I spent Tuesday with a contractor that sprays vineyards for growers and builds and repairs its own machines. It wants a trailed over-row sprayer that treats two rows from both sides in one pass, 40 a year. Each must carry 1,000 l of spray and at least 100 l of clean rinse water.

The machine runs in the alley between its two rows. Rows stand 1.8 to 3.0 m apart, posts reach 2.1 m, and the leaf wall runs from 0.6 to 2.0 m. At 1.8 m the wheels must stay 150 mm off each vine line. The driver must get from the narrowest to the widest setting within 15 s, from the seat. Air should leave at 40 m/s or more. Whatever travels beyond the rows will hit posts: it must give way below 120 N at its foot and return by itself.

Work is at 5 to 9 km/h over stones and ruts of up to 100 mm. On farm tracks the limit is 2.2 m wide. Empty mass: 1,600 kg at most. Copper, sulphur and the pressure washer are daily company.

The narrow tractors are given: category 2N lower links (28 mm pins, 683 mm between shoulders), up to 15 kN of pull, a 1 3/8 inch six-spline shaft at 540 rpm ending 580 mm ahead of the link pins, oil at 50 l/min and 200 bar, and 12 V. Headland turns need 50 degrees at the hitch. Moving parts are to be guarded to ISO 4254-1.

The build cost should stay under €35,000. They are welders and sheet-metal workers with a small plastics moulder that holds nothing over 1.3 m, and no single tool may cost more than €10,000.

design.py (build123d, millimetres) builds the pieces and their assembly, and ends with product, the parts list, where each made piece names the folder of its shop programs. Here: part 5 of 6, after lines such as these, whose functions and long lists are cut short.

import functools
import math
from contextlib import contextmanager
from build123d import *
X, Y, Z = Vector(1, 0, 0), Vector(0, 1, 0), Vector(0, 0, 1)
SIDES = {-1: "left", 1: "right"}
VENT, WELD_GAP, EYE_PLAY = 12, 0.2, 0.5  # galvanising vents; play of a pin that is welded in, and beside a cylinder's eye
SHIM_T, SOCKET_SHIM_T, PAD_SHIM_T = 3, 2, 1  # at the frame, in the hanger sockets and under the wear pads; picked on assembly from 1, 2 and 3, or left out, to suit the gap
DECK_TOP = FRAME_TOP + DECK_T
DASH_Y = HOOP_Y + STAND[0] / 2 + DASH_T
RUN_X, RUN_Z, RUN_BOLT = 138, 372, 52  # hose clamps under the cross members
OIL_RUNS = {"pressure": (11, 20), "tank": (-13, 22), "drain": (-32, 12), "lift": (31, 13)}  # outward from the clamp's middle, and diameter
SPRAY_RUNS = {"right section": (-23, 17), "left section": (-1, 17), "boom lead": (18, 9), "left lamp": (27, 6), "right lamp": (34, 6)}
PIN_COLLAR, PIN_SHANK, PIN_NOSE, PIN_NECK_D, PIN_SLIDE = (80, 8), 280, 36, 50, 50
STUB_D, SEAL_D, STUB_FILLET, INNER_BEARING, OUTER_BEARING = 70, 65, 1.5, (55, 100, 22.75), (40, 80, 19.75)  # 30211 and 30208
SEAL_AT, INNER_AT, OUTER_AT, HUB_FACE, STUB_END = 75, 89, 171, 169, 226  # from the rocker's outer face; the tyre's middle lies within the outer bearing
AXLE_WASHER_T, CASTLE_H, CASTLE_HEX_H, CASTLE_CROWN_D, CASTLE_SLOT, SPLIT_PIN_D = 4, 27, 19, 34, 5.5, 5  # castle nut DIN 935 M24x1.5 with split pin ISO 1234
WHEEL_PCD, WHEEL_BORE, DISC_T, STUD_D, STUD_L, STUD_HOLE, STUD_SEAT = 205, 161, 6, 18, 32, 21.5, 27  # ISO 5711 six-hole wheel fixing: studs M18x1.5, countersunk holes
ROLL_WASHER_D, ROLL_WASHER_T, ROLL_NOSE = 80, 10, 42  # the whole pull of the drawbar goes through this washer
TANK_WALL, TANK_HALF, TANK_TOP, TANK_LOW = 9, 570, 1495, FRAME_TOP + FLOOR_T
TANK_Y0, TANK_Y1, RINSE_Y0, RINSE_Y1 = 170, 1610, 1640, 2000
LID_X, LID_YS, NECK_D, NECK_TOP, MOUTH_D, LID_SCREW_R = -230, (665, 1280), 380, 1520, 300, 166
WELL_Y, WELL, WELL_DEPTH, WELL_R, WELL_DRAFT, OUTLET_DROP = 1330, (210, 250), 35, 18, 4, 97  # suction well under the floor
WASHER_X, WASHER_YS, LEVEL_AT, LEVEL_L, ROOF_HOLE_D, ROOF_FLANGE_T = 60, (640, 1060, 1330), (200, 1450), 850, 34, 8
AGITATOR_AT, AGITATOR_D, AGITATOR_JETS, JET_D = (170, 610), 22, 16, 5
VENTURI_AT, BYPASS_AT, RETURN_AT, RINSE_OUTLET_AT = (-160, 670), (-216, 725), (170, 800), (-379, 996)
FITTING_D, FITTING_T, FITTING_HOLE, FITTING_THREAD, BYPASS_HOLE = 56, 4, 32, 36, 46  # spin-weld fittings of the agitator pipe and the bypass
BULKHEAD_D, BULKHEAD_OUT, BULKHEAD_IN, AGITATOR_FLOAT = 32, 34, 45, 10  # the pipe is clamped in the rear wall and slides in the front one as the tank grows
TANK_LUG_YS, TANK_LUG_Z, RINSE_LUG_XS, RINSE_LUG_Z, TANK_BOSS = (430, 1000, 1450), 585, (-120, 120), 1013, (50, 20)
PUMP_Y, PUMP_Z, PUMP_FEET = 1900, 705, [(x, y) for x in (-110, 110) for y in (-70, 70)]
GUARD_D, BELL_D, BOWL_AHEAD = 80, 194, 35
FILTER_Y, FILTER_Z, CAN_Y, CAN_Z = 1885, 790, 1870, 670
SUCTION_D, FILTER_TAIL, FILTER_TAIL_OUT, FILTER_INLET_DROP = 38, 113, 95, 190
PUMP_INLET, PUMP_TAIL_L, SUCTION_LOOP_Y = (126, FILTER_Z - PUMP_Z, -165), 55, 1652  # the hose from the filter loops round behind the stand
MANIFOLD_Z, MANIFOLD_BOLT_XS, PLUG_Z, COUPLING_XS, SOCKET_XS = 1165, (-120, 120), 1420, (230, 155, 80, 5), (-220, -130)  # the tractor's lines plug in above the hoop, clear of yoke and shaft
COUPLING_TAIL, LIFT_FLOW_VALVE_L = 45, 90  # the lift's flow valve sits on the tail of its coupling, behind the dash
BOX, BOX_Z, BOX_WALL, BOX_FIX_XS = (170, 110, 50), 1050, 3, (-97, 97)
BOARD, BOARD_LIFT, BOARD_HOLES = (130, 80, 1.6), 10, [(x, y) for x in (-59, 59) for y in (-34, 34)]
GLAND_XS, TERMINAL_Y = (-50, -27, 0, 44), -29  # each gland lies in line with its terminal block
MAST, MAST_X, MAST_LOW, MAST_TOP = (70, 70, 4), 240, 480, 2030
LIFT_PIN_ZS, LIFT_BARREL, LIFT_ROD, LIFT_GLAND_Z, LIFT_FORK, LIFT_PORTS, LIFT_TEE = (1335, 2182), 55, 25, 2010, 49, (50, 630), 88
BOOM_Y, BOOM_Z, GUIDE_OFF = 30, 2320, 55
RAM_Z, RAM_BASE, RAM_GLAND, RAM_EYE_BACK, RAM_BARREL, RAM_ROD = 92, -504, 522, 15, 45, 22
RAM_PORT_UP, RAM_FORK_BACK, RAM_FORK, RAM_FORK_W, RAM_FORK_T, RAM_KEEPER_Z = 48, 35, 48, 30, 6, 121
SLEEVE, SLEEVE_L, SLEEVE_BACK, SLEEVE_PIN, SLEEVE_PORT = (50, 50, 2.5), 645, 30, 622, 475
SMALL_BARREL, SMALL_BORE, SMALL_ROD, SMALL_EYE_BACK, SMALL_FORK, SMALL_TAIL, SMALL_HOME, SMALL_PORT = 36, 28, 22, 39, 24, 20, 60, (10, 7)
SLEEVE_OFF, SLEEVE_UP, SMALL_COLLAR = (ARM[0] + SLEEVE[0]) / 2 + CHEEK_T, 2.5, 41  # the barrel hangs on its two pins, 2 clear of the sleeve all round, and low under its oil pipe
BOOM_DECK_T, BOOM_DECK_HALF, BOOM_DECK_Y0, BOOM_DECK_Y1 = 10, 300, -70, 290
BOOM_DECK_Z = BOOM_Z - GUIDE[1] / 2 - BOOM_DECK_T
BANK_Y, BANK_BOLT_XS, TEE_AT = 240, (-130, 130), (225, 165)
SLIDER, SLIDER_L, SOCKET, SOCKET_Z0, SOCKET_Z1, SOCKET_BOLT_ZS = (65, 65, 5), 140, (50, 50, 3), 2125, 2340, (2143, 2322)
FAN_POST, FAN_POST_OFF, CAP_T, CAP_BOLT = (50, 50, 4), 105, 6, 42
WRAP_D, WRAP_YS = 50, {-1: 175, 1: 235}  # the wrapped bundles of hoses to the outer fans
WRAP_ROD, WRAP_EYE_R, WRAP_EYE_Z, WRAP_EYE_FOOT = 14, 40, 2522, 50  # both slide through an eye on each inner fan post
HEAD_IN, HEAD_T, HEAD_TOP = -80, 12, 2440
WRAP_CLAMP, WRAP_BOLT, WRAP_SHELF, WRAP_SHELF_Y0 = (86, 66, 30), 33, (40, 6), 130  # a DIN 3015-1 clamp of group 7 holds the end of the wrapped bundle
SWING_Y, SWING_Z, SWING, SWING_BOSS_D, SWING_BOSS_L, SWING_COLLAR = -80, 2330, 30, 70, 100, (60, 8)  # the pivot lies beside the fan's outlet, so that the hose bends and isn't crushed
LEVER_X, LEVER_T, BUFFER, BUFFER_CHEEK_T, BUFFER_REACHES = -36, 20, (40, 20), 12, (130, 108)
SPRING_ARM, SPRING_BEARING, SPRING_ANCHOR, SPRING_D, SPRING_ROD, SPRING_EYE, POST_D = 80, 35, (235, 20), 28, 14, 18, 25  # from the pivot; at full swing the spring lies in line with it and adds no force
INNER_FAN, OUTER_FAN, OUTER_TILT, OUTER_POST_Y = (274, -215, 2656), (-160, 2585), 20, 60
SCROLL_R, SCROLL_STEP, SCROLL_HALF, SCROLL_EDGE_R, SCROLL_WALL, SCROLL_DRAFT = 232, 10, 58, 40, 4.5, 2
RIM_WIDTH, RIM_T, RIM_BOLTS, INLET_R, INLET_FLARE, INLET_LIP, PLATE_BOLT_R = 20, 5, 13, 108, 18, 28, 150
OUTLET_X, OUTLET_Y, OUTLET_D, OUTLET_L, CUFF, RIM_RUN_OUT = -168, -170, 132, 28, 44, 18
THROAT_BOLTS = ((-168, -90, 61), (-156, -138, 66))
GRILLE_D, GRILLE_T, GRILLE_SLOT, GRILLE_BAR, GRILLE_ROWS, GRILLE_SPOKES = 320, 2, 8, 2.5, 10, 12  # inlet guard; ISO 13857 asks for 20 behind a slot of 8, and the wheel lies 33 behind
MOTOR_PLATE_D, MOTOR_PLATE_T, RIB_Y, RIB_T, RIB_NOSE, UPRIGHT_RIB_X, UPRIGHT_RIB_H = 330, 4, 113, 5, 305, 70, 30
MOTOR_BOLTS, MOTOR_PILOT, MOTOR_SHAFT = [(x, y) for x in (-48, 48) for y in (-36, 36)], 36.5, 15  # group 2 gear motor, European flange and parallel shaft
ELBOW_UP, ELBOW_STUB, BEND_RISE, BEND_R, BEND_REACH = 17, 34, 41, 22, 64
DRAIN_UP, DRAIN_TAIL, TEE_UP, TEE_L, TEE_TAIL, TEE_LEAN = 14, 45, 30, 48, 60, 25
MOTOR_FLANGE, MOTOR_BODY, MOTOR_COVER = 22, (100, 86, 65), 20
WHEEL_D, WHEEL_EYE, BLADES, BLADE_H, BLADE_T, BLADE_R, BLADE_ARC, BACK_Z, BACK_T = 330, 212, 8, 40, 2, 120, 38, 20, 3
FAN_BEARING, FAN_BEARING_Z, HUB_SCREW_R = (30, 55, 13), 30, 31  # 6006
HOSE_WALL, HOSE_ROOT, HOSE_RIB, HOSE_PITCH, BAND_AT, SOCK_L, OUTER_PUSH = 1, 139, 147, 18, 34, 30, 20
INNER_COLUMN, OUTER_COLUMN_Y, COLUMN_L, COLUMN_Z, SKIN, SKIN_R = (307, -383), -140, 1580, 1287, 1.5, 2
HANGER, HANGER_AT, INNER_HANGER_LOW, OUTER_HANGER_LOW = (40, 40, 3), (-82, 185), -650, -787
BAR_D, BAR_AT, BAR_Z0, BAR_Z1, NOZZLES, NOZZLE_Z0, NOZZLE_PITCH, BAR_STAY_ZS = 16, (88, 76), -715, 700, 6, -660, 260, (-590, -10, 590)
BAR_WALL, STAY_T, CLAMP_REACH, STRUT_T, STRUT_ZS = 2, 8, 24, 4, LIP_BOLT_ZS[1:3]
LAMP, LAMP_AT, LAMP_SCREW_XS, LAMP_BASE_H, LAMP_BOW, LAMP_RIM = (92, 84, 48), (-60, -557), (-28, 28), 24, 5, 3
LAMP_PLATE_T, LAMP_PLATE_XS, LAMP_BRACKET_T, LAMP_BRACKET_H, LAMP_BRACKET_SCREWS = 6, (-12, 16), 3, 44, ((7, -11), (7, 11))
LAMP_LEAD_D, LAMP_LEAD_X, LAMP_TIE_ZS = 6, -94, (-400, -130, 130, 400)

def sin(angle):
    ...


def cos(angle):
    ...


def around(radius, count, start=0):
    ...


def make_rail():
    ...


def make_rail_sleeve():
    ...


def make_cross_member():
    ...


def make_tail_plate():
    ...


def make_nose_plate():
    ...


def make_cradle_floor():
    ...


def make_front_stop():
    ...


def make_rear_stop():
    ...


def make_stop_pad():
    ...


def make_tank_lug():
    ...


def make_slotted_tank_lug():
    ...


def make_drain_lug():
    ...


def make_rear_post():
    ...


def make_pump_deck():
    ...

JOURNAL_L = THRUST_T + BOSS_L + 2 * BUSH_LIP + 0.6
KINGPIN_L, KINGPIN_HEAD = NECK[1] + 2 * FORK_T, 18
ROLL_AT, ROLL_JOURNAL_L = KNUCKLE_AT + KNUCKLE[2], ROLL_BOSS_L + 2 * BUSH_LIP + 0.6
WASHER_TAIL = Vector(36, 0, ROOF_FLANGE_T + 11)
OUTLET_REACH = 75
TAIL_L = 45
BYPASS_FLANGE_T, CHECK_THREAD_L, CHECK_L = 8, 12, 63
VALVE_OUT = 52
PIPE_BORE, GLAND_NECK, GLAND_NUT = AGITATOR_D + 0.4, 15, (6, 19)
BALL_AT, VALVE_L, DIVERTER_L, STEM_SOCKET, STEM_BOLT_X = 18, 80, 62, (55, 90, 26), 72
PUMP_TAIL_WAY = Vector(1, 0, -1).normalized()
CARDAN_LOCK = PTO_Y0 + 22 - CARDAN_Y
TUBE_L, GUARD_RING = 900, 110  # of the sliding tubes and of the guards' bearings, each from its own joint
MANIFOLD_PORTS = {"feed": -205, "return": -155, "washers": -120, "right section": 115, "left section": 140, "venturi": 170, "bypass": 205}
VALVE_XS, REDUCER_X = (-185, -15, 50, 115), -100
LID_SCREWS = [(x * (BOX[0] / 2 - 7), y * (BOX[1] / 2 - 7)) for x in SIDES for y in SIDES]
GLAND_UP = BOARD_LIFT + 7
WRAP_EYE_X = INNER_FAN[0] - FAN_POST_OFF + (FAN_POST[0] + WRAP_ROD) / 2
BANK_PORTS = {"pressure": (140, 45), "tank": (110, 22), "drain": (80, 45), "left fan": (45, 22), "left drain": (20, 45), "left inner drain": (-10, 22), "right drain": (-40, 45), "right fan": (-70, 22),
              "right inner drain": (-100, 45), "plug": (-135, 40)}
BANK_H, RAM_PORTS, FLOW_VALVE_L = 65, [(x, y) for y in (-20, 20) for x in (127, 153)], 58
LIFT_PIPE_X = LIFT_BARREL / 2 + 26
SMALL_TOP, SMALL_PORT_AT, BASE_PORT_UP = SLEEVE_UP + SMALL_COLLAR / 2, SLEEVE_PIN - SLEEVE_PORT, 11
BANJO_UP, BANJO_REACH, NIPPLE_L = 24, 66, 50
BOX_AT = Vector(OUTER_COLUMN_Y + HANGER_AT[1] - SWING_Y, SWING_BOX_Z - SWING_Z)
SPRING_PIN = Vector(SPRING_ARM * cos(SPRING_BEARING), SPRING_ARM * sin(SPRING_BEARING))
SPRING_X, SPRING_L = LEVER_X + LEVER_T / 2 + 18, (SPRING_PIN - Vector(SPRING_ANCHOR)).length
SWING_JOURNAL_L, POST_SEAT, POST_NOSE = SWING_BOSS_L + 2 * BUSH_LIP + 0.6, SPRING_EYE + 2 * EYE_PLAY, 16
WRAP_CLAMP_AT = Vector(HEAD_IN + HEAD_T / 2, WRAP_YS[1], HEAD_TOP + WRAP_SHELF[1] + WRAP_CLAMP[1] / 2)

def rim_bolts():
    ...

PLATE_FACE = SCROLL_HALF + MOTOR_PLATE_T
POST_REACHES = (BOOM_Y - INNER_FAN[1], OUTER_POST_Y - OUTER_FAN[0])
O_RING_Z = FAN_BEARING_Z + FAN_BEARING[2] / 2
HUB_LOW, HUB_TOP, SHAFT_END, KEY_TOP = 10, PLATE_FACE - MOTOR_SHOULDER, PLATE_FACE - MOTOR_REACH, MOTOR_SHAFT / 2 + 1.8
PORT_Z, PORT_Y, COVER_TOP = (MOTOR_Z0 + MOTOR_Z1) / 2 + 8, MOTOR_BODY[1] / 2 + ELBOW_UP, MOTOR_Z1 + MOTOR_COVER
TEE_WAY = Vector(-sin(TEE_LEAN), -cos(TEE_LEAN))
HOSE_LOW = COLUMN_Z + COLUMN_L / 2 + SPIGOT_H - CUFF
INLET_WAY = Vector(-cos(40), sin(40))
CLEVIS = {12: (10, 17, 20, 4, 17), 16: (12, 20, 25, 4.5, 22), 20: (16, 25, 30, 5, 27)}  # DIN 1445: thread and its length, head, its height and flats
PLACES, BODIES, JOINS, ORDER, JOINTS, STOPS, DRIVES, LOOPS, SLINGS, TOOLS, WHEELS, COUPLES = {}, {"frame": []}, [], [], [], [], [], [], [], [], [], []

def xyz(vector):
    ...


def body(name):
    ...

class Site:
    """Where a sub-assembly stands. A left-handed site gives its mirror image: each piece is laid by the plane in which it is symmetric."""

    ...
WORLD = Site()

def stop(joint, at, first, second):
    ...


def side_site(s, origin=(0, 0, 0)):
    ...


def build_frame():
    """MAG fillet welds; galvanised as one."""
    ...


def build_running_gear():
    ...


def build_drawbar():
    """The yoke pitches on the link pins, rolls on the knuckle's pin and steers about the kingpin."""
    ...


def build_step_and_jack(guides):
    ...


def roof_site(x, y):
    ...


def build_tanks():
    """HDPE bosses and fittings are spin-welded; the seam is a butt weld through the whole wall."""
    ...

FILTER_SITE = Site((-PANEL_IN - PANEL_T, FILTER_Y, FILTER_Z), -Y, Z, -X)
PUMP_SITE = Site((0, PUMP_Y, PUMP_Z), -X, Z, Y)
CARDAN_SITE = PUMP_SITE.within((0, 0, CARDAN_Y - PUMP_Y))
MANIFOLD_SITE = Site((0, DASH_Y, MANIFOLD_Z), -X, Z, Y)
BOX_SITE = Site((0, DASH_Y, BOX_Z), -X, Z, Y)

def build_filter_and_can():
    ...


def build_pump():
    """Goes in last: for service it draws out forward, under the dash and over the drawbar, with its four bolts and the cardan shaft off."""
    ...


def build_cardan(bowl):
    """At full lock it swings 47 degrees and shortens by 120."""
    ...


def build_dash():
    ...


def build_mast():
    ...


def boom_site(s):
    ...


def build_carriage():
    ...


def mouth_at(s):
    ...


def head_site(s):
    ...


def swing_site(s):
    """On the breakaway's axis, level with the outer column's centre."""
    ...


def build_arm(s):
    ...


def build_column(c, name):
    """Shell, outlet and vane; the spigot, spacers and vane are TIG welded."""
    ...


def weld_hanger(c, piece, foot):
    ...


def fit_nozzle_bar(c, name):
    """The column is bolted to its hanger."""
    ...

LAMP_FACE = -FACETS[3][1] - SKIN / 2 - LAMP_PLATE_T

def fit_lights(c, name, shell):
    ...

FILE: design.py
def build_fan(f, name, on, tilt, reach):
    """f: x forward, y up, z toward the motor. The scroll is turned by tilt on its motor plate."""
    scroll = scroll_site(f, tilt)
    shells = ("Right shell", "Left shell")[::1 if f.way(Z).X > 0 else -1]
    with scroll.group(name, Y, 120):
        carrier = f.put("Motor plate", f.flat((0, 0, SCROLL_HALF + MOTOR_PLATE_T / 2)))
        for piece, y in (("Upper rib", RIB_Y), ("Lower rib", -RIB_Y)):
            f.put(piece, f.flat((0, y, PLATE_FACE), X, Z), Z, weld=carrier)
        f.put("Upright rib", f.flat((UPRIGHT_RIB_X, 0, PLATE_FACE), Y, Z), X, weld=carrier)
        with f.group(name + " housing", -Z):
            f.put("Bearing housing", f.axial())
            f.put("O-ring", f.axial((0, 0, O_RING_Z)), -Z, 20)
        outlet = scroll.put(shells[0], scroll.flat(), -Z, 80)
        scroll.screw("Cap screw M6x12", 12, [(x, y, PLATE_FACE) for x, y in around(PLATE_BOLT_R, 6)], Z)
        with f.group(name + " wheel", -Z, 80):
            with body(name):
                back = f.put("Back disc", f.flat((0, 0, BACK_Z - BACK_T / 2)))
                starts = [(Vector(*at, BACK_Z - BACK_T - BLADE_H / 2), 360 * k / BLADES - 40) for k, at in enumerate(around(WHEEL_EYE / 2 + 2, BLADES))]
                blades = f.put("Blade", [f.flat(at, Vector(cos(a), sin(a)), Vector(sin(a), -cos(a))) for at, a in starts], -Z, weld=back)
                f.put("Shroud", f.flat((0, 0, BACK_Z - BACK_T - BLADE_H - BLADE_T / 2)), -Z, weld=blades)
                hub = f.put("Impeller hub", f.axial(), Z)
                f.screw("Cap screw M6x10", 10, [(x, y, BACK_Z - BACK_T) for x, y in around(HUB_SCREW_R, 4, 45)], -Z)
                inner_ring = f.lay("Fan bearing inner", f.axial((0, 0, FAN_BEARING_Z)), press=hub)
            f.step(f.lay("Fan bearing outer", f.axial((0, 0, FAN_BEARING_Z))) + inner_ring, Z)
        with body(name):
            shaft = f.lay("Motor shaft", f.axial())
        motor = f.lay("Motor body", f.axial())
        f.step(motor + f.lay("Motor flange", f.axial()) + f.lay("Motor cover", f.axial()) + shaft, Z, 80)
        f.screw("Cap screw M8x30", 30, [(x, y, PLATE_FACE + 14) for x, y in MOTOR_BOLTS], Z)  # tightened where the hub has centred the motor
        with body(name):
            f.put("Hub washer", f.flat((0, 0, HUB_LOW - 1.5)), -Z)
            f.screw("Bolt M6x30", 30, [(0, 0, HUB_LOW - 3)], -Z)  # only holds the hub on; the key takes the torque
        for s in SIDES:
            f.put("Port elbow", f.axial((0, s * MOTOR_BODY[1] / 2, PORT_Z), Y * s, Z), Y * s, 17)
            f.screw("Hose bend", 12, [(0, s * PORT_Y, PORT_Z + ELBOW_STUB)], Z)
        f.put("Drain elbow" if tilt else "Drain tee", f.axial((0, 0, COVER_TOP), Z, X if tilt else TEE_WAY), Z, 15)
        scroll.put(shells[1], scroll.flat(), -Z, 80)
        scroll.screw("Cap screw M5x20", 20, [(x, y, -RIM_T) for x, y in rim_bolts()], -Z)
        for x, y in rim_bolts():
            scroll.put("Lock nut M5", scroll.axial((x, y, RIM_T)), [Z * 12, Vector(x, y)])
        for x, y, top in THROAT_BOLTS:
            scroll.bolt(6, [(x, y, -top)], -Z, 2 * top)
        scroll.put("Inlet guard", scroll.flat((0, 0, -SCROLL_HALF - GRILLE_T / 2)), -Z)
        scroll.screw("Cap screw M6x10", 10, [(x, y, -SCROLL_HALF - GRILLE_T) for x, y in around(PLATE_BOLT_R, 6)], -Z)
    f.bolt(8, [(reach + s * CAP_BOLT, RIB_T / 2 - RIB_Y, FAN_POST_OFF) for s in SIDES], Y, RIB_T + CAP_T, [Z * 200, Y * 400])
    JOINTS.append({"name": name, "type": "hinge", "on": on, "moves": name, "at": xyz(f.origin), "axis": xyz(X)})
    DRIVES.append({"joint": name, "by": motor + shaft, "rated": 5, "peak": 5.9, "speed": 24000})  # 8.2 cm3 at 90 %: 43 bar at 35 l/min, and a quarter of the supply's 200 bar as the four start
    return outlet


def fit_hose(c, scroll, piece, place, spigot, column_body, push=0):
    """The air hose with its two bands, pushed onto the column's spigot."""
    with c.group(f"{piece} {len(PLACES.get(piece, [])) + 1}", Z):
        hose = c.put(piece, place)
        with body(column_body):  # weld, press: hose and cuff are one length of hose, pushed on and held by its bands
            cuff = c.put("Hose cuff", c.axial((0, 0, HOSE_LOW - COLUMN_Z)), -Z, weld=hose, press=spigot)
            c.put("Band clamp", c.axial((0, 0, HOSE_LOW + BAND_AT - COLUMN_Z), Z, Vector(-1, -1).normalized()), -Z, 60, clamp=cuff + hose)
        scroll.put("Band clamp", scroll.axial((OUTLET_X, OUTLET_Y - 12 + push, 0), Y, -X), Y, 40, clamp=hose)
    return hose


def scroll_site(f, tilt):
    return f.within((0, 0, 0), Vector(cos(tilt), sin(tilt)), Vector(-sin(tilt), cos(tilt)))


def inner_fan_site(s):
    return Site((s * INNER_FAN[0], *INNER_FAN[1:]), Y, Z, X * -s)


def outer_fan_site(s):
    return head_site(s).within((0, *OUTER_FAN), Y, Z, -X)


def inner_column_site(s):
    return side_site(s, (*INNER_COLUMN, COLUMN_Z))


def outer_column_site(s):
    return head_site(s).within((0, OUTER_COLUMN_Y, COLUMN_Z), x=-X)


def build_inner_unit(s):
    c, name = inner_column_site(s), SIDES[s] + " inner"
    with body("lift"):
        with c.group(name + " column", -Z, 230):
            spigot, _ = build_column(c, name)
            with c.group(name + " hanger", Y, 200):
                weld_hanger(c, "Inner hanger", INNER_HANGER_LOW)
            fit_nozzle_bar(c, name)
        c.put("Socket shim", [c.flat((HANGER_AT[0], HANGER_AT[1] + k * (HANGER[1] + SOCKET_SHIM_T) / 2, SOCKET_Z0 - COLUMN_Z), X, Z) for k in SIDES], Z, SOCKET_Z1 - SOCKET_Z0 + 5)
        c.bolt(10, [(HANGER_AT[0], HANGER_AT[1] - SOCKET[1] / 2, z - COLUMN_Z) for z in SOCKET_BOLT_ZS], -Y, SOCKET[1])  # in shear, drawn up snug
        fit_hose(c, inner_fan_site(s), "Inner hose", c.axial((0, 0, HOSE_LOW - COLUMN_Z)), spigot, "lift")
        build_fan(inner_fan_site(s), name + " fan", "lift", 0, POST_REACHES[0])


def fit_gas_spring(p, side, swing, extension):
    pin, anchor = (Vector(SPRING_X + EYE_PLAY + SPRING_EYE / 2, *tuple(at)[:2]) for at in (SPRING_PIN, SPRING_ANCHOR))
    way = (anchor - pin).normalized()
    with body(side + " spring"):
        case = p.lay("Gas spring barrel", p.axial(pin, way, X))
    with body(side + " spring rod"):
        plunger = p.lay("Gas spring rod", p.axial(pin, way, X))
    p.step(case + plunger, X, 160)
    for name, at in ((swing, pin), (extension, anchor)):
        with body(name):
            p.put("Washer M10", p.axial(at + X * (SPRING_EYE / 2 + EYE_PLAY), X), X, 30)
            p.put("Lock nut M10", p.axial(at + X * (SPRING_EYE / 2 + EYE_PLAY + 2), X), X, 30)
    p.joint(side + " spring", "hinge", swing, pin, X)
    p.joint(side + " spring rod", "slide", side + " spring", pin + way * 138, way)
    LOOPS.append({"between": [side + " spring rod", extension], "at": xyz(p.point(anchor)), "axis": xyz(X)})
    return case + plunger


def build_outer_unit(s, buffers):
    c, p, name = outer_column_site(s), swing_site(s), SIDES[s] + " outer"
    swing, extension, collar = SIDES[s] + " breakaway", SIDES[s] + " extension", HEAD_IN + HEAD_T + SWING_COLLAR[1]
    boss_at = collar + (SWING_JOURNAL_L - SWING_BOSS_L) / 2
    with body(swing), p.group(name + " column", X, 220):
        spigot, shell = build_column(c, name)
        fit_lights(c, name, shell)
        with c.group(name + " hanger", Y, 200):
            post = weld_hanger(c, "Outer hanger", OUTER_HANGER_LOW)
            box = p.put("Swing box", p.along((HEAD_IN + HEAD_T + 4, BOX_AT.X, BOX_AT.Y), X, Z), Z, weld=post)
            lever = p.put("Swing lever", p.flat((LEVER_X, 0, 0), Y, Z), -X, weld=box)
            boss = p.put("Swing boss", p.axial((boss_at, 0, 0), X), X, weld=lever)
            p.put("Lever post", p.axial((SPRING_X, SPRING_PIN.X, SPRING_PIN.Y), X), X, weld=lever)
            foot = Vector(HANGER_AT[0], HANGER_AT[1] + HANGER[1] / 2, OUTER_HANGER_LOW)
            stay = c.put("Skid stay", c.flat(foot + Z * 20, Y, X), Y, weld=post)
            c.put("Skid", c.flat(foot, Y, Z), Y, 150, weld=stay)
            for x, way in ((boss_at, X), (boss_at + SWING_BOSS_L, -X)):
                p.put("Yoke bush", p.axial((x, 0, 0), way), -way, press=boss)
        fit_nozzle_bar(c, name)
        c.step(c.lay("Lamp lead tie", [c.flat((*HANGER_AT, z)) for z in LAMP_TIE_ZS], tie=post), in_place="tied")
    with body(extension):
        p.put("End washer", p.flat((collar + SWING_JOURNAL_L + 2.5, 0, 0), Y, Z), X)
        p.screw("Bolt M12x25", 25, [(collar + SWING_JOURNAL_L + 5, 0, 0)], X)
    spring = fit_gas_spring(p, SIDES[s], swing, extension)
    with body(extension):
        hose = fit_hose(c, scroll_site(outer_fan_site(s), OUTER_TILT), "Outer hose", c.along((0, 0, HOSE_LOW - COLUMN_Z)), spigot, swing, OUTER_PUSH)
        JOINS.append([*hose, *build_fan(outer_fan_site(s), name + " fan", extension, OUTER_TILT, POST_REACHES[1]), "press"])  # pushed on and held by its band
    SLINGS.append([*hose, extension, swing])  # at full swing the hose bends 50 degrees: its front keeps four fifths of its length and its back half
    p.joint(swing, "hinge", extension, (0, 0, 0), Vector(-s, 0, 0), (0, SWING), holds_by=spring)
    stop(swing, 0, box, buffers[0])
    stop(swing, SWING, lever, buffers[1])


def build_sprayer():
    guides = build_frame()
    build_running_gear()
    build_filter_and_can()
    build_drawbar()
    build_step_and_jack(guides)
    build_tanks()
    build_dash()
    build_cardan(build_pump())
    build_mast()
    build_carriage()
    buffers = {s: build_arm(s) for s in SIDES}
    for s in SIDES:
        build_inner_unit(s)
        build_outer_unit(s, buffers[s])


def copies(piece, shape):
    return [place * shape for place in PLACES[piece]]


# ---------------------------------------------------------------- Hoses and cables

RUN_Y, RISER_Y, RISER_TOP, DROP_X = 1760, 125, 1860, 192  # the lines come down behind the dash on each side of the pump
FAN_HOSE_D, WRAP_PLACES = 20, ((10, 0), (-10, 0), (0, -11.5), (0, 13.5), (-11, 13))  # DN12; two fan hoses, drain, spray hose and lamp lead in the wrap
BANK_Z, TEE_Z = BOOM_DECK_Z + BOOM_DECK_T, BOOM_DECK_Z - 22


def on(name, *points, site=WORLD):
    return [(name, site.point(at)) for at in points]


def line(d, corners, finish="black rubber"):
    """Laid round its corners in bends as wide as the legs allow."""
    points = [at for _, at in corners]
    legs = [b - a for a, b in zip(points, points[1:])]
    needs = [0] + [math.tan(math.radians(a.get_angle(b)) / 2) + 0.01 for a, b in zip(legs, legs[1:])] + [0]
    through = [(corners[0][0], points[0], legs[0])]
    for k in range(1, len(legs)):
        reach = min(160, *(0.98 * legs[j].length * needs[k] / (needs[j] + needs[j + 1]) for j in (k - 1, k)))
        through += [(corners[k][0], points[k] + leg.normalized() * (reach * side), leg) for side, leg in ((-1, legs[k - 1]), (1, legs[k]))]
    through.append((corners[-1][0], points[-1], legs[-1]))
    kept = [stop for stop, after in zip(through, through[1:]) if (after[1] - stop[1]).length > 15 or stop is through[0]] + through[-1:]
    return {"d": d, "finish": finish, "through": [[name, [round(v, 1) for v in at], xyz(way.normalized())] for name, at, way in kept]}


def bank_port(name, lead=110):
    x, z = BANK_PORTS[name]
    return on("lift", (x, BANK_Y + 60 + lead, BANK_Z + z), (x, BANK_Y + 60, BANK_Z + z))


def run_x(name):
    return RUN_X + OIL_RUNS[name][0] if name in OIL_RUNS else -RUN_X - SPRAY_RUNS[name][0]


def riser(name):
    """Rearward through the clamps, up the right mast tube, and in a sag to the carriage. The left clamps' lines cross over and lie ahead of the oil."""
    x, oil = run_x(name), name in OIL_RUNS
    off, ahead = abs(x) - RUN_X, 0 if oil else (OIL_RUNS["tank"][1] + SPRAY_RUNS["left section"][1]) / 2
    post_x, y, tied = MAST_X + off + (8 if oil else -2), RISER_Y + ahead, (MAST[1] + OIL_RUNS["tank"][1]) / 2 + ahead
    foot = [(x, y, 540)] if oil else [(x + 130, y, 460 + off), (168 + off, y, 470 + off)]
    up = [(post_x, *at) for at in ((y, 700 if oil else 640), (y, 1230), (tied, 1400), (tied, RISER_TOP - ahead), (380, 1800 - ahead), (600, 1600 - ahead))]
    return on("frame", (x, RUN_Y, RUN_Z), (x, y, RUN_Z), *foot, *up) + on("lift", (post_x, 760 + ahead, 1850), (post_x, 570 + ahead, 2250))


def drop(name, y):
    """Down through the deck's window at y, to the level of the clamps."""
    return on("frame", (math.copysign(DROP_X, run_x(name)), y, 640), (run_x(name), y, RUN_Z))


def chassis_oil():
    tails = {name: DASH_Y - COUPLING_TAIL - LIFT_FLOW_VALVE_L * (name == "lift") for name in OIL_RUNS}
    ends = {name: on("frame", (x, tails[name], PLUG_Z), (x, tails[name] - 76, PLUG_Z), (DROP_X - 12 * k, y - 20, 1200), (DROP_X, y, 1000)) + drop(name, y)
            for k, (name, x, y) in enumerate(zip(OIL_RUNS, COUPLING_XS, (2086, 2110, 2130, 2145)))}
    lines = [line(OIL_RUNS[name][1], ends[name] + riser(name) + bank_port(name, 150)) for name in ("pressure", "tank", "drain")]
    x, d, tee = run_x("lift"), OIL_RUNS["lift"][1], LIFT_PIN_ZS[0] + LIFT_TEE
    tied = -(MAST[1] + d) / 2
    up = (x - 25, 95, 600), (x - 25, tied, 630), (222, tied, 720), (238, tied, 1150), (255, tied - 8, 1310), (190, tied - 4, 1400), (135, 0, tee), (LIFT_PIPE_X + 45, 0, tee)
    return lines + [line(d, ends["lift"] + on("frame", (x, RUN_Y, RUN_Z), (x, 95, RUN_Z), *up))]


def manifold_port(name, low, y=None):
    """Down from the port to low, and back under the dash to y."""
    x = -MANIFOLD_PORTS[name]
    return on("frame", (x, DASH_Y + 82, MANIFOLD_Z - 50), (x, DASH_Y + 82, low), *[(x, y, low)] * bool(y))


def chassis_spray():
    frame, feed = functools.partial(on, "frame"), -MANIFOLD_PORTS["feed"]
    tails = [[roof_site(WASHER_X, y).point((k * WASHER_TAIL.X, 0, WASHER_TAIL.Z)) for k in SIDES] for y in WASHER_YS]
    sump, (rinse_x, rinse_z), valve_y = TANK_LOW - WELL_DEPTH - OUTLET_DROP, RINSE_OUTLET_AT, TANK_Y1 + VALVE_OUT
    low, knee, way = FILTER_Z - FILTER_INLET_DROP, PUMP_SITE.point(PUMP_INLET), PUMP_SITE.way(PUMP_TAIL_WAY)
    lines = [line(SUCTION_D, frame((0, WELL_Y + OUTLET_REACH, sump), (0, 1470, sump), (0, 1540, sump - 14), (0, 1700, sump - 14), (-190, 1660, low - 10), (rinse_x, 1660, low), (rinse_x, FILTER_Y - FILTER_TAIL, low))),
             line(SUCTION_D, frame((rinse_x, FILTER_Y - FILTER_TAIL, FILTER_Z), (rinse_x, SUCTION_LOOP_Y, FILTER_Z), knee + way * ((SUCTION_LOOP_Y - knee.Y) / way.Y), knee + way * PUMP_TAIL_L)),
             line(SUCTION_D, frame((rinse_x, RINSE_Y1 + TAIL_L, rinse_z), (rinse_x, 2200, rinse_z), (rinse_x, 2200, low), (rinse_x, FILTER_Y + FILTER_TAIL, low))),
             line(25, frame((150, PUMP_Y + 150, PUMP_Z + 55), (150, 2130, PUMP_Z + 55), (feed, DASH_Y + 72, PUMP_Z + 110), (feed, DASH_Y + 72, MANIFOLD_Z - 85))),
             line(25, manifold_port("return", 890) + frame((215, 2185, 700), (215, 2190, 570), (215, 1900, 570), (AGITATOR_AT[0], 1830, AGITATOR_AT[1]), (AGITATOR_AT[0], TANK_Y1 + BULKHEAD_OUT + DIVERTER_L + CHECK_L, AGITATOR_AT[1]))),
             line(25, frame((AGITATOR_AT[0], valve_y, AGITATOR_AT[1] + VALVE_OUT + 10), (RETURN_AT[0], valve_y, RETURN_AT[1] - TAIL_L))),
             line(25, manifold_port("bypass", BYPASS_AT[1]) + frame((BYPASS_AT[0], 2150, BYPASS_AT[1]), (BYPASS_AT[0], TANK_Y1 + BYPASS_FLANGE_T + CHECK_L, BYPASS_AT[1]))),
             line(16, manifold_port("venturi", 860) + frame((-216, 2190, 640), (-216, 2100, 570), (-216, 1850, 570), (VENTURI_AT[0], 1755, VENTURI_AT[1]), (VENTURI_AT[0], TANK_Y1 + 50, VENTURI_AT[1]))),
             line(12, manifold_port("washers", 925, 2140) + frame((40, 2035, 1250), (40, 2030, 1470), (WASHER_X, 1800, 1460), tails[2][1] + (0, 110, -10), tails[2][1]))]
    for (_, start), (end, _) in zip(tails, tails[1:]):
        lines.append(line(12, frame(start, roof_site(WASHER_X, (start.Y + end.Y) / 2).point(Z * (WASHER_TAIL.Z + 5)), end)))
    for s, side in SIDES.items():
        down = manifold_port(side + " section", 900 - 12 * s, 2150) + frame((-DROP_X, 2100 + 12 * s, 800)) + drop(side + " section", 2100 + 12 * s)
        lines.append(line(17, down + riser(side + " section") + on("lift", (s * TEE_AT[0], 380, TEE_Z), (s * TEE_AT[0], TEE_AT[1] + 45, TEE_Z))))
    return lines


def gland(k, low):
    x, y = -GLAND_XS[k], DASH_Y + GLAND_UP
    return on("frame", (x, y, BOX_Z + TERMINAL_Y - 3), (x, y, BOX_Z - BOX[1] / 2 - 26), (x, y, low))


def socket_lead(k, y):
    return on("frame", (SOCKET_XS[k], y, PLUG_Z), (SOCKET_XS[k], DASH_Y - 20, PLUG_Z))


def chassis_wiring():
    frame = functools.partial(on, "frame")
    lines = [line(d, gland(k, 915) + frame((-GLAND_XS[k], y, 915), (SOCKET_XS[1], y - 20, 1250)) + socket_lead(1, y - 20), "black plastic") for k, y, d in ((0, 2110, 8), (1, 2122, 9))]
    lines.append(line(9, gland(3, 900) + frame((-DROP_X, 2135, 850)) + drop("boom lead", 2135) + riser("boom lead") + bank_port("plug"), "black plastic"))
    plugs = [(-x, DASH_Y + 85, MANIFOLD_Z + 100) for x in sorted(VALVE_XS)]
    lines.append(line(7, gland(2, 925) + frame((0, 2300, 935), (240, 2310, 950), (240, 2310, plugs[0][2]), Vector(plugs[0]) + Y * 50, plugs[0]), "black plastic"))
    lines += [line(7, frame(Vector(a) - X * 12, Vector(a) + (-12, 45, 0), Vector(b) + (10, 45, 0), Vector(b) + X * 10), "black plastic") for a, b in zip(plugs, plugs[1:])]
    return lines


def sleeve(s, across=0, up=0):
    """The way of the wrapped bundle from its spare loop, through both eyes, to the clamp on an arm's head."""
    y, z, off = WRAP_YS[s], WRAP_EYE_Z + (WRAP_ROD + WRAP_D) / 2, Vector(0, across, up)
    eyes = (-s * 580, 300, 2285), (-s * 470, 300, 2285), (-s * (WRAP_EYE_X + 155), y, z), (s * 110, y, z + 12)
    head = (-620, y, 2485 - 20 * s), WRAP_CLAMP_AT - X * 200, WRAP_CLAMP_AT + X * (WRAP_CLAMP[2] / 2 + 5)
    return on("lift", *(off + at for at in eyes)) + on(SIDES[s] + " extension", *(off + at for at in head), site=head_site(s))


def bundle(s, k):
    """A line's spare loop under the boom, and its place in the wrap."""
    far, (across, up) = 640 + 24 * k, WRAP_PLACES[k]
    loop = on("lift", (-s * 190, 440, 2200 - 14 * k), (-s * far, 420 - 15 * k, 2130 + 25 * k - 10 * s), (-s * (far + 30), 300 + across, 2285 + up))
    return loop + sleeve(s, across, up)


def motor_port(name, site, level, lead):
    """level: 1 the upper port, -1 the lower, 0 the drain."""
    x, y, z = (BEND_REACH, level * PORT_Y, PORT_Z + ELBOW_STUB + BEND_RISE) if level else (DRAIN_TAIL, 0, COVER_TOP + DRAIN_UP)
    return on(name, (x + lead, y, z), (x, y, z), site=site)


def to_outer_motor(s, k, level):
    """Line k of the wrap. From the clamp it makes a loop ahead of the scroll, a longer one on the right."""
    head, (_, y, z) = SIDES[s] + " extension", WRAP_CLAMP_AT
    port = motor_port(head, outer_fan_site(s), level, 96 if level else 120)
    at = port[0][1]
    far, top = (130 + 40 * s, 2675 + 9 * level) if level else (85 + 20 * s, 2645)
    return bundle(s, k) + on(head, (far, y + 60, z + 9 * level), (far, y + 50, top), site=head_site(s)) + on(head, (at.X, 190, top), *[(at.X, 130, at.Z)] * (level < 0)) + port


def boom_lines(s):
    """Oil enters every fan motor at its upper port, so that facing motors turn their wheels the same way."""
    side, a, h, c = SIDES[s], boom_site(s), head_site(s), outer_column_site(s)
    head, swing, arm = side + " extension", side + " breakaway", side + " arm"
    _, y, z = WRAP_CLAMP_AT
    from_inner = motor_port("lift", inner_fan_site(s), -s, 70)[::-1] + on("lift", (-s * 20, 110, 2500), (-s * 30, 420, 2460), (-s * 60, 470, 2230))
    lines = [line(WRAP_D, sleeve(s)),
             line(FAN_HOSE_D, bank_port(side + " fan")[::-1] + to_outer_motor(s, 0, -s)),
             line(FAN_HOSE_D, from_inner + to_outer_motor(s, 1, s)),
             line(10, bank_port(side + " drain")[::-1] + to_outer_motor(s, 2, 0))]
    over_head = lambda x: on(head, (x, y, z), (x + 10, 190, 2300), site=h)
    inlet = [Vector(*BAR_AT, BAR_Z1 + 16) + INLET_WAY * far for far in (140, 36)]
    lines.append(line(13, on("lift", (s * (TEE_AT[0] - 50), TEE_AT[1], TEE_Z), (s * 60, TEE_AT[1], TEE_Z), (0, 330, 2170)) + bundle(s, 3) + over_head(30) + on(swing, (-35, 215, 870), *inlet, site=c)))
    lines.append(line(13, on("lift", (s * (TEE_AT[0] + 50), TEE_AT[1], TEE_Z), (s * 340, TEE_AT[1], TEE_Z), (s * 350, -40, 2150)) + on("lift", *inlet, site=inner_column_site(s))))
    tied, (x, level), back = HANGER_AT[1] + (HANGER[1] + LAMP_LEAD_D) / 2, LAMP_AT, LAMP_FACE - LAMP_BRACKET_T - LAMP_BASE_H / 2
    down = (-115, 230, 800), (LAMP_LEAD_X, tied, 620), (LAMP_LEAD_X, tied, -440), (-128, tied, -500), (-128, 120, level)
    to_lamp = on(swing, *down, (x - LAMP[0], back, level), (x - LAMP[0] / 2, back, level), site=c)
    lighting = socket_lead(0, 2090 + 4 * s)[::-1] + on("frame", (-DROP_X - 10, 2090 + 4 * s, 1270), (-DROP_X - 10, 2140 + 4 * s, 1150), (-DROP_X - 10, 2150 + 4 * s, 900)) + drop(side + " lamp", 2150 + 4 * s) + riser(side + " lamp")
    lines.append(line(LAMP_LEAD_D, lighting + on("lift", (0, 520, 2240)) + bundle(s, 4) + over_head(50) + to_lamp, "black plastic"))
    port_z, base, sleeve_y = BOOM_Z + RAM_Z + RAM_PORT_UP, mouth_at(s) - SLEEVE_BACK - SLEEVE_PIN, GUIDE_OFF + SLEEVE_OFF
    to_bank = lambda k, high: on("lift", (RAM_PORTS[k][0] * (s if k else -s), BANK_Y + RAM_PORTS[k][1], high), (RAM_PORTS[k][0] * (s if k else -s), BANK_Y + RAM_PORTS[k][1], BANK_Z + BANK_H + FLOW_VALVE_L))
    for k, (x, inward) in enumerate(((RAM_BASE + 130, -70), (RAM_GLAND - 105, 70))):
        lines.append(line(11, on("lift", (x, GUIDE_OFF, port_z - BOOM_Z), (inward, GUIDE_OFF, port_z - BOOM_Z + 8), site=a) + on("lift", (s * inward, 160, 2480)) + to_bank(k, 2470)))
    tail, top = Vector(base - SMALL_TAIL - NIPPLE_L, sleeve_y, RAM_Z + BASE_PORT_UP), Vector(base + SMALL_PORT_AT + BANJO_REACH, sleeve_y, RAM_Z + SMALL_TOP + BANJO_UP)
    turn = (top + X * 50, top + (50, -s * 80, 10), top + (-200, -s * 80, 15))
    for k, up, ends in ((2, 0, (tail, tail - X * 120)), (3, 15, (top, *turn))):
        lines.append(line(11, on(arm, *ends, site=a) + on("lift", (s * 330, BOOM_Y + s * 118, 2485 + up), (s * 270, 200, 2490 + up)) + to_bank(k, 2490)))
    return lines


def hoses_and_cables():
    left, right = (inner_fan_site(s) for s in SIDES)
    drains = [site.point((0, 0, COVER_TOP + TEE_L)) for site in (left, right)]
    between = [line(FAN_HOSE_D, motor_port("lift", left, -1, 80)[::-1] + on("lift", (-80, -10, 2490), (70, -10, 2490)) + motor_port("lift", right, 1, 90)),
               line(10, on("lift", drains[0], drains[0] + X * 25, (0, INNER_FAN[1], INNER_FAN[2] - 12), drains[1] - X * 25, drains[1]))]
    for s, site in zip(SIDES, (left, right)):
        branch = on("lift", *(Z * (COVER_TOP + TEE_UP) + TEE_WAY * far for far in (TEE_TAIL, TEE_TAIL + 100)), site=site)
        between.append(line(10, branch + on("lift", (s * 50, -150, 2520), (s * 50, 100, 2520), (BANK_PORTS[SIDES[s] + " inner drain"][0], 400, 2480)) + bank_port(SIDES[s] + " inner drain")))
    chain = on("frame", (4, GUARD_D / 2 + 75, 0), (40, GUARD_D / 2 + 80, 0), (50, 125, 70), site=CARDAN_SITE) + on("rear guard", (60, 60, 190), (30, GUARD_D / 2 + 9, TUBE_L / 3), (4, GUARD_D / 2 + 9, TUBE_L / 3), site=CARDAN_SITE)
    return [line(5, chain, GALVANISED)] + chassis_oil() + chassis_spray() + chassis_wiring() + between + [hose for s in SIDES for hose in boom_lines(s)]


# ---------------------------------------------------------------- Materials and bought parts

S235, S355, STAINLESS, ALUMINIUM = "mild steel S235", "structural steel S355", "stainless steel 304", "aluminium 5052-H32"
GALVANISED, RED, BLACK = "zinc steel", "#c8141c paint", "black plastic"

MADE = {
    (S355, GALVANISED): "Rail, Rail sleeve, Cross member, Stand, Hoop, Hoop sleeve, Step guide, Step bar, Axle tube, Axle carrier, Rocker stop, Rocker, Rocker boss, Stub axle, Rear post, Mast tube, Foot beam, Middle beam, Top beam, Leg, "
                        "Cross tube, Slider, Hanger socket, Inner fan post, Outer fan post, Guide tube, Arm tube, Extension tube, Ram sleeve, Swing pin, Spring post, Head plate, "
                        "Roll washer, Wrap eye, Wrap shelf",
    (S235, GALVANISED): "Tail plate, Nose plate, Cradle floor, Tank lug, Slotted tank lug, Post rib, Post rung, Post foot, Mast shelf, Pump deck, Rinse shelf, Side panel, Dash plate, Jack pad, Step tread, Mast pad, Mast strap, "
                        "Lift foot lug, Lift head lug, Chock tongue, Boom deck, Cross stay, Slider wing, Post cap, Guide cheek, Tapped guide cheek, Arm cheek, Tapped arm cheek, Ram plate, Sleeve shelf, Rod lug, "
                        "Head cheek, Front stop, Rear stop, Drain lug, Ram fork",
    (S355, RED): "Neck flange, Neck tube, Fork plate, Steer stop, Cardan holder, Holder boss, Holder lug, Holder stop, Yoke boss, Yoke web, Knuckle plate, Roll pin, Roll stop, "
                 "Roll boss, Yoke box, Yoke stop plate, Yoke front plate, Yoke arm, Yoke end, Link pin",
    ("steel C45", GALVANISED): "Kingpin, Impeller hub, Thrust ring",
    ("alloy steel 42CrMo4", GALVANISED): "Rocker pin",
    ("phosphor bronze", "bronze"): "Arm roller",
    ("acetal (POM)", "light grey plastic"): "Puck, Tail pad, Mouth pad, Extension roller",
    ("HDPE", "#d8121c plastic"): "Rear tank, Front tank, Rinse tank",
    (STAINLESS, "stainless steel"): "Agitator pipe, Motor plate, Upper rib, Lower rib, Hub washer, End washer, Column shell, Top cap, Bottom cap, Spigot, Outlet strip, Lip spacer, "
                                    "Vane rod, Vane, Hanger bracket, Inner hanger, Outer hanger, Bar stay, Nozzle bar, Skid, Skid stay, Lamp plate, "
                                    "Hanger sleeve, Lip strut, Swing box, Swing lever, Swing boss, Lever post, Drain handle, Upright rib, Lamp bracket, Inlet guard",
    ("aluminium A356", "silver paint"): "Left shell, Right shell",  # powder-coated inside and out
    ("aluminium 6061-T6", "aluminium"): "Bearing housing",
    (ALUMINIUM, "dark grey paint"): "Back disc, Shroud, Blade",
    ("FR4", "green plastic"): "Relay board",
    ("galvanised steel DX51D", GALVANISED): "Axle shim, Mast shim, Socket shim, Puck shim, Tail shim",
}


def thread(male, d, pitch, start, end):
    return {"male": male, "d": d, "pitch": pitch, "from": list(start), "to": list(end)}


def bought(name, material, finish, grams=None, threads=(), **words):
    return {"bought": name, "material": material, "finish": finish, **({"grams": grams} if grams else {}), **({"threads": list(threads)} if threads else {}), **words}


def bought_parts():
    wheel, jack = "wheel 8.5x12, six countersunk holes on 205, with valve and turf tyre 23x10.5-12", "support wheel 500 kg with lead screw jack"
    pump, cardan = "four-piston diaphragm pump 150 l/min 50 bar 540 rpm with shaft guard", "telescopic cardan shaft 1 3/8 inch Z6, 500 N m, wide-angle joint at the implement, with guards and chain"
    lift, motor = "single-acting hydraulic cylinder 45/25 x 500 with hose-burst valve", "reversible hydraulic gear motor with case drain, group 2, 8.2 cm3, 25 MPa, 4000 rpm"
    ram, small_ram = "double-acting hydraulic cylinder 35/22 x 800", "double-acting hydraulic cylinder 28/22 x 500"
    manifold, valve, lid = "spray manifold 50 bar with filter, relief valve, gauge, regulator, three valves, and two hand taps behind a 6 bar reducer with its own relief", "ball valve 3/4 inch with compression socket", "vented tank lid 300"
    diverter, drain = "three-way ball valve 1 inch PN16, never shut, with compression socket", "ball valve 3/4 inch with compression socket and a stem for a 16 extension rod"
    lamp, triangle = "LED rear lamp 12 V 4 W", "reflector triangle, class IIIA"
    bank = "hydraulic valve bank, 12 V 2.5 A coils, with port reliefs, and an on/off valve and priority flow valve for the fans"
    gas_spring, (port_d, port_l) = "gas spring 14/28, 2500 N, stroke 20, damped in any position to 0.025 m/s as it extends", SMALL_PORT
    low, roof_thread = DECK_TOP - PUMP_Z, (24, 2, (0, 0, ROOF_FLANGE_T), (0, 0, -TANK_WALL))
    port_thread = thread(True, 12, 1.5, (0, 0, 0), (0, 0, -10))
    return {
        "Tyre": bought(wheel, "rubber NR", "black rubber", 13500), "Rim": bought(wheel, "steel", "silver paint", 10500),
        "Wheel hub": bought("wheel hub, six studs M18x1.5 on 205, for 30211 and 30208", "ductile iron", "dark grey paint", 10000,
                            [thread(True, STUD_D, 1.5, (x, y, HUB_FACE + STUD_L), (x, y, HUB_FACE)) for x, y in around(WHEEL_PCD / 2, 6)]),
        "Wheel nut": bought("wheel nut DIN 74361 A M18x1.5", "steel", GALVANISED, threads=[thread(False, STUD_D, 1.5, (0, 0, 20), (0, 0, (STUD_HOLE - STUD_SEAT) / 2))]),
        **{f"{kind} {part}": bought("taper roller bearing " + number, "steel", "steel", grams // 2) for kind, number, grams in (("Inner", "30211", 700), ("Outer", "30208", 420)) for part in ("cone", "cup")},
        "Hub seal": bought("shaft seal 65x100x10", "rubber NBR", "black rubber", 60), "Hub cap": bought("hub cap 80", "steel", GALVANISED),
        "Axle washer": bought("axle washer 25x56x4", "steel", "steel"), "Wide washer M24": bought("wide washer DIN 9021 M24", "steel", GALVANISED),
        "Axle nut": bought("castle nut DIN 935 M24x1.5", "steel", GALVANISED, threads=[thread(False, 24, 1.5, (0, 0, 0), (0, 0, CASTLE_H))]),
        **{"Split pin " + size: bought("split pin ISO 1234 " + size, "steel", GALVANISED, set=True) for size in ("5x45", "3.2x20")},
        "Rocker bush": bought("self-lubricating flanged bush 60x70x40", "phosphor bronze", "bronze"), "Yoke bush": bought("self-lubricating flanged bush 40x50x40", "phosphor bronze", "bronze"),
        "Jack tube": bought(jack, "steel", GALVANISED, 4500), "Jack leg": bought(jack, "steel", GALVANISED, 4000), "Jack crank": bought(jack, "steel", GALVANISED, 1500), "Jack wheel": bought(jack, "rubber", "black rubber", 2000),
        "Lid ring": bought("tank lid ring 300 with gasket", "PP", BLACK, threads=[thread(False, MOUTH_D, 3, (0, 0, 12), (0, 0, 5.5))]),
        "Lid": bought(lid, "PP", BLACK, threads=[thread(True, MOUTH_D, 3, (0, 0, 12), (0, 0, 5.5))]), "Lid vent": bought(lid, "PP", "red plastic"),
        "Strainer": bought("strainer basket 18 mesh with can rinser", "PP", BLACK), "Filler cap": bought("vented push-in filler cap 80", "rubber EPDM", "black rubber"),
        "Tank boss": bought("spin-weld boss with M12 insert", "HDPE", "red plastic", threads=[thread(False, 12, 1.75, (0, 0, TANK_BOSS[1]), (0, 0, 2))]),
        "Roof flange": bought("spin-weld flange M24x2", "HDPE", BLACK, threads=[thread(False, *roof_thread)]),
        **{piece: bought(f"rotating tank washer 10 bar with hose {inlet}, M24x2 with sealing ring", "PP", BLACK, threads=[thread(True, *roof_thread)]) for piece, inlet in (("Tank washer", "tee"), ("Last tank washer", "elbow"))},
        "Level gauge": bought("float level gauge 850, M24x2 with sealing ring", "PP", "white plastic", threads=[thread(True, *roof_thread)]),
        "Tank pad": bought("rubber washer 17x50x8", "rubber EPDM", "black rubber"), "Tank sleeve": bought("spacer sleeve 13x17x16", "steel", GALVANISED), "Wide washer M12": bought("wide washer DIN 9021 M12", "steel", GALVANISED),
        "Tank outlet": bought("spin-weld sump outlet 38 with drain spigot 22", "HDPE", BLACK), "Rinse outlet": bought("spin-weld hose tail 38", "HDPE", BLACK),
        "Return elbow": bought("spin-weld hose elbow 25", "HDPE", BLACK), "Venturi": bought("spin-weld venturi agitator 10 bar", "HDPE", BLACK),
        "Bypass flange": bought("spin-weld flange M36x2", "HDPE", BLACK, threads=[thread(False, FITTING_THREAD, 2, (0, 0, BYPASS_FLANGE_T), (0, 0, -TANK_WALL))]),
        "Check valve": bought("non-return valve DN20 PN16, M36x2 with sealing ring and hose tail 25", "PP", BLACK, threads=[thread(True, FITTING_THREAD, 2, (0, 0, 0), (0, 0, -CHECK_THREAD_L))]),
        "Pipe bulkhead": bought("spin-weld bulkhead with sliding socket 22 and spigot 32", "HDPE", BLACK),
        "Pipe gland": bought("spin-weld compression gland 22, M36x2", "HDPE", BLACK, threads=[thread(True, FITTING_THREAD, 2, (0, 0, GLAND_NECK), (0, 0, FITTING_T))]),
        "Pipe gland nut": bought("compression nut M36x2 with FKM seal and grip ring 22", "PP", BLACK, threads=[thread(False, FITTING_THREAD, 2, (0, 0, GLAND_NUT[0]), (0, 0, GLAND_NECK))]),
        "Stop pad": bought("rubber pad 80x30x10", "rubber EPDM", "black rubber"),
        "Drain valve": bought(drain, "PP", BLACK), "Drain stem": bought(drain, "stainless steel", "stainless steel"), "Valve cap": bought("push-on dust cap 19", "rubber EPDM", "red plastic"),
        "Ball valve": bought(valve, "PP", BLACK), "Valve knob": bought(valve, "PP", "red plastic"), "Diverter knob": bought(diverter, "PP", "red plastic"),
        "Diverter valve": bought(diverter, "PP", BLACK, threads=[thread(False, FITTING_THREAD, 2, (0, 0, DIVERTER_L), (0, 0, DIVERTER_L - CHECK_THREAD_L - 2))]),
        "Pump": bought(pump, "aluminium", "#b8a878 paint", 32000, [thread(False, 12, 1.75, (x, low, z), (x, low + 18, z)) for x, z in PUMP_FEET]), "Pump shaft": bought(pump, "steel", "steel", 4500),
        "Pump guard": bought(pump, "HDPE", "yellow plastic"),
        "Cardan yoke": bought(cardan, "steel", "black paint", 3000, [thread(False, 10, 1.5, (30, 0, CARDAN_LOCK), (17, 0, CARDAN_LOCK))]), "Cardan cross": bought(cardan, "steel", "steel"),
        "Cardan shaft": bought(cardan, "steel", "black paint", 5500), "Cardan sleeve": bought(cardan, "steel", "black paint", 8000),
        "Cardan guard": bought(cardan, "HDPE", "yellow plastic", 900), "Cardan front guard": bought(cardan, "HDPE", "yellow plastic", 800),
        "Suction filter": bought("suction filter 50 mesh with three-way shut-off", "PP", BLACK, 2500, [thread(False, 8, 1.25, (x, 55, 0), (x, 55, 14)) for x in (-45, 45)]),
        "Hand wash can": bought("hand-wash tank 15 l with tap", "HDPE", "white plastic", 1500, [thread(False, 8, 1.25, (x, 0, 0), (x, 0, 14)) for x in (-70, 70)]),
        "Manifold": bought(manifold, "brass", "brass", 11000, [thread(False, 10, 1.5, (x, 0, 0), (x, 0, 20)) for x in MANIFOLD_BOLT_XS] + [thread(False, 20, 1.5, (x, 55, 55), (x, 40, 55)) for x in VALVE_XS]),
        "Valve drive": bought("geared valve drive 12 V 1 A with limit switches", "PA6-GF30", BLACK, 450, [thread(True, 20, 1.5, (0, 0, 0), (0, 0, -14))]),
        "Oil coupling": bought("bulkhead oil coupling ISO 7241 A, 1/2 inch", "steel", GALVANISED, threads=[thread(True, 20, 1.5, (0, 0, 0), (0, 0, -20))]),
        "Lift coupling": bought("bulkhead oil coupling ISO 7241 A, 1/2 inch, with tail M16x1.5", "steel", GALVANISED,
                                threads=[thread(True, 20, 1.5, (0, 0, 0), (0, 0, -20)), thread(True, 16, 1.5, (0, 0, -COUPLING_TAIL), (0, 0, 16 - COUPLING_TAIL))]),
        "Lift flow valve": bought("in-line pressure-compensated flow valve, metering both ways, union nut M16x1.5, 25 MPa, 8 l/min", "steel", GALVANISED, threads=[thread(False, 16, 1.5, (0, 0, -12), (0, 0, 0))]),
        "Bulkhead nut": bought("bulkhead nut M20x1.5", "steel", GALVANISED, threads=[thread(False, 20, 1.5, (0, 0, 0), (0, 0, 7))]),
        "Light socket": bought("seven-pin socket ISO 1724, 12 V, with cable boot", "PA6", BLACK),
        "Control socket": bought("keyed 24-pin supply and control socket 12 V 16 A", "PA6", BLACK, threads=[thread(True, 20, 1.5, (0, 0, 0), (0, 0, -20))]),
        "Junction box": bought("enclosure IP66 170x110x54", "PC", "light grey plastic", threads=[thread(False, 3, 0.5, (x, y, BOARD_LIFT), (x, y, BOARD_LIFT - 8.4)) for x, y in BOARD_HOLES]
                               + [thread(False, 4, 0.7, (x, y, BOX[2]), (x, y, BOX[2] - 11.2)) for x, y in LID_SCREWS]
                               + [thread(False, 16, 1.5, (x, -BOX[1] / 2, GLAND_UP), (x, BOX_WALL - BOX[1] / 2, GLAND_UP)) for x in GLAND_XS]),
        "Junction lid": bought("enclosure lid 170x110 with gasket", "PC", "light grey plastic"), "Gland": {"bought": "GLAND M16", "finish": "light grey plastic"},
        "Spray tee": bought("hose tee 13-17-13, tapped M8", "brass", "brass", threads=[thread(False, 8, 1.25, (0, 0, 0), (0, 0, -12))]),
        "Oil clamp": bought("split multi-line clamp with rubber inserts 12, 13, 20 and 22", "PP", BLACK), "Spray clamp": bought("split multi-line clamp with rubber inserts 6, 6, 9, 17 and 17", "PP", BLACK),
        "Wrap clamp": bought("pipe clamp DIN 3015-1, group 7, for 50", "PP", BLACK),
        "Riser tie": bought("cable tie 9x450", "PA6", BLACK, flexible=True), "Lift hose tie": bought("cable tie 9x360", "PA6", BLACK, flexible=True), "Lamp lead tie": bought("cable tie 5x200", "PA6", BLACK, flexible=True),
        "Wing screw": bought("wing screw DIN 316 M10x20", "steel", GALVANISED, threads=[thread(True, 10, 1.5, (0, 0, 0), (0, 0, -20))]),
        "Chock": bought("wheel chock with push-on slot", "PP", "white plastic", 450),
        "Valve bank": bought(bank, "aluminium", "dark grey paint", 16000, [thread(False, 10, 1.5, (x, 0, 0), (x, 0, 22)) for x in BANK_BOLT_XS]
                             + [thread(False, 12, 1.5, (s * x, y, BANK_H), (s * x, y, BANK_H - 12)) for s in SIDES for x, y in RAM_PORTS]),
        "Flow valve": bought("pressure-compensated flow valve with free return, M12x1.5, 25 MPa, adjustable 1 to 6 l/min", "steel", GALVANISED, threads=[port_thread]),
        "Lift barrel": bought(lift, "steel", RED, 6000), "Lift valve": bought(lift, "steel", GALVANISED, 1100), "Lift rod": bought(lift, "steel", "chrome", 2600), "Lift eye": bought(lift, "steel", RED, 400),
        "Arm barrel": bought(ram, "steel", GALVANISED, 6500), "Arm rod": bought(ram, "steel", "chrome", 3400),
        "Extension barrel": bought(small_ram, "steel", GALVANISED, 3600, [thread(False, port_d, 1, (0, SMALL_TOP, SMALL_PORT_AT), (0, SMALL_TOP - port_l, SMALL_PORT_AT)),
                                                                          thread(False, port_d, 1, (0, BASE_PORT_UP, -SMALL_TAIL), (0, BASE_PORT_UP, port_l - SMALL_TAIL))]),
        "Extension rod": bought(small_ram, "steel", "chrome", 2000), "Base pin": bought("clevis pin ISO 2341 B 12x60", "steel", GALVANISED), "Washer M12": {"bought": "ISO7089 M12"},
        **{piece: bought(f"{kind} M10x1 with crimped ferrule", "steel", GALVANISED, threads=[thread(True, port_d, 1, (0, 0, 0), (0, 0, 1 - port_l))]) for piece, kind in (("Banjo", "banjo hose fitting"), ("Hose nipple", "straight hose fitting"))},
        "Buffer": bought("rubber buffer 40x20 M8", "rubber NR", "black rubber", threads=[thread(True, 8, 1.25, (0, 0, 0), (0, 0, -8))]),
        "Gas spring barrel": bought(gas_spring, "stainless steel", "stainless steel", 330), "Gas spring rod": bought(gas_spring, "stainless steel", "chrome", 150), "Washer M10": {"bought": "ISO7089 M10"},
        "Motor body": bought(motor, "aluminium", "#d2cc1e paint", 1300, [thread(False, 16, 1.5, (0, s * MOTOR_BODY[1] / 2, PORT_Z), (0, s * 30, PORT_Z)) for s in SIDES]),
        "Motor flange": bought(motor, "cast iron", "aluminium", 900), "Motor cover": bought(motor, "cast iron", "aluminium", 700, [thread(False, 12, 1.5, (0, 0, COVER_TOP), (0, 0, COVER_TOP - 12))]),
        "Motor shaft": bought(motor, "steel", "steel", 600, [thread(False, 6, 1, (0, 0, SHAFT_END), (0, 0, SHAFT_END + 16))]),
        "Port elbow": bought("adjustable hydraulic elbow M16x1.5 to 12 L", "steel", GALVANISED, threads=[thread(True, 16, 1.5, (0, 0, 0), (0, 0, -12)), thread(True, 18, 1.5, (ELBOW_STUB, 0, ELBOW_UP), (ELBOW_STUB - 14, 0, ELBOW_UP))]),
        "Hose bend": bought("90 degree hose fitting DN12 with union nut 12 L", "steel", GALVANISED, threads=[thread(False, 18, 1.5, (0, 0, -12), (0, 0, 0))]),
        **{"Drain " + kind: bought(f"adjustable hydraulic {kind} M12x1.5 with hose fitting DN6", "steel", GALVANISED, threads=[port_thread]) for kind in ("elbow", "tee")},
        "O-ring": {"bought": "ORING 54x2", "material": "rubber NBR"},
        "Fan bearing inner": bought("ball bearing 6006-2RS", "steel", "steel", 45), "Fan bearing outer": bought("ball bearing 6006-2RS", "steel", "steel", 70),
        "Inner hose": bought("polyurethane spiral hose DN132, 410 long", "TPU", "#d9b98a plastic", 520), "Outer hose": bought("polyurethane spiral hose DN132, 340 long, compressible 3:1", "TPU", "#d9b98a plastic", 400),
        "Hose cuff": bought("polyurethane hose cuff DN132", "TPU", "#d9b98a plastic"),
        "Band clamp": bought("worm-drive hose clamp 130-150", "stainless steel", "stainless steel"),
        "Nozzle body": bought("twin flip-over nozzle body with drip stop, bayonet caps and ceramic tips, clamp for 16 tube", "brass", "brass", 220),
        "Bar clamp": bought("tube clamp 16, tapped M8", "aluminium", "aluminium", threads=[thread(False, 8, 1.25, (0, CLAMP_REACH, 0), (0, 10, 0))]),
        "Bar cap": bought("cutting-ring end cap 16", "stainless steel", "stainless steel"), "Bar inlet": bought("cutting-ring hose elbow 16", "stainless steel", "stainless steel"),
        "Lamp": bought(lamp, "PC", BLACK, 160, [thread(False, 5, 0.8, (x, 0, 0), (x, 0, 10)) for x in LAMP_SCREW_XS]), "Lamp lens": bought(lamp, "PC", "#e8401a plastic", 60),
        "Triangle back": bought(triangle, "ABS", BLACK), "Triangle": bought(triangle, "acrylic", "#d01018 plastic"),
        "Tapping screw 4.8x16": {"bought": "TAPPING 4.8x16", "finish": "stainless steel"},
        **{f"Rivet grip {grip:g}": bought(f"blind rivet 4x{grip + 5:.0f}", "stainless steel", "stainless steel", set=True) for grip in (3, 6)},
    }


STANDARDS = {"Bolt": "ISO4017", "Cap screw": "ISO4762", "Set screw": "ISO4026", "Brass screw": "ISO4026", "Lock nut": "ISO7040", "Thin nut": "ISO4035", "Weld nut": "ISO4032"}
COARSE = {10: 1.5, 12: 1.75, 16: 2}


def piece_list():
    pieces = {name: {"folder": name.lower().replace(" ", "_"), "material": material, "finish": finish} for (material, finish), names in MADE.items() for name in names.split(", ")}
    pieces.update(bought_parts())
    for name in PLACES.keys() - pieces.keys():
        kind, size = name.rsplit(" ", 1)
        if kind == "Clevis pin":
            d, length = map(int, size.split("x"))
            nose, tip = CLEVIS[d][:2]
            pieces[name] = bought("clevis pin DIN 1445 " + size, "steel", GALVANISED, threads=[thread(True, nose, COARSE[nose], (0, 0, -length), (0, 0, -length - tip))])
        else:
            pieces[name] = {"bought": f"{STANDARDS[kind]} {size}", **({"material": "brass", "finish": "brass"} if kind == "Brass screw" else {"finish": GALVANISED})}
    for name, pitch, start, end in (("Stub axle", 1.5, STUB_END, OUTER_AT + OUTER_BEARING[2] + 2), ("Kingpin", 3, -KINGPIN_L - PIN_NOSE, -KINGPIN_L - 4.5), ("Rocker pin", 3, JOURNAL_L + PIN_NOSE, JOURNAL_L + 4.5),
                                    ("Roll pin", 3, ROLL_JOURNAL_L + ROLL_NOSE, ROLL_JOURNAL_L + 4.5)):
        pieces[name]["threads"] = [thread(True, 24, pitch, (0, 0, start), (0, 0, end))]
    for name in ("Spring post", "Lever post"):
        pieces[name]["threads"] = [thread(True, 10, 1.5, (0, 0, POST_SEAT + POST_NOSE), (0, 0, POST_SEAT + 2))]
    return {name: pieces[name] for name in PLACES}


if __name__ == "__main__":
    build_sprayer()
    assembly = Compound(children=[
        *copies("Rail", make_rail()),  # Rail
        *copies("Cross member", make_cross_member()),  # Cross member
        *copies("Tail plate", make_tail_plate()),  # Tail plate
        *copies("Nose plate", make_nose_plate()),  # Nose plate
        *copies("Cradle floor", make_cradle_floor()),  # Cradle floor
        *copies("Tank lug", make_tank_lug()),  # Tank lug
        *copies("Slotted tank lug", make_slotted_tank_lug()),  # Slotted tank lug
        *copies("Front stop", make_front_stop()),  # Front stop
        *copies("Rear stop", make_rear_stop()),  # Rear stop
        *copies("Stop pad", make_stop_pad()),  # Stop pad
        *copies("Drain lug", make_drain_lug()),  # Drain lug
        *copies("Pump deck", make_pump_deck()),  # Pump deck
        *copies("Rail sleeve", make_rail_sleeve()),  # Rail sleeve
        *copies("Rear post", make_rear_post()),  # Rear post
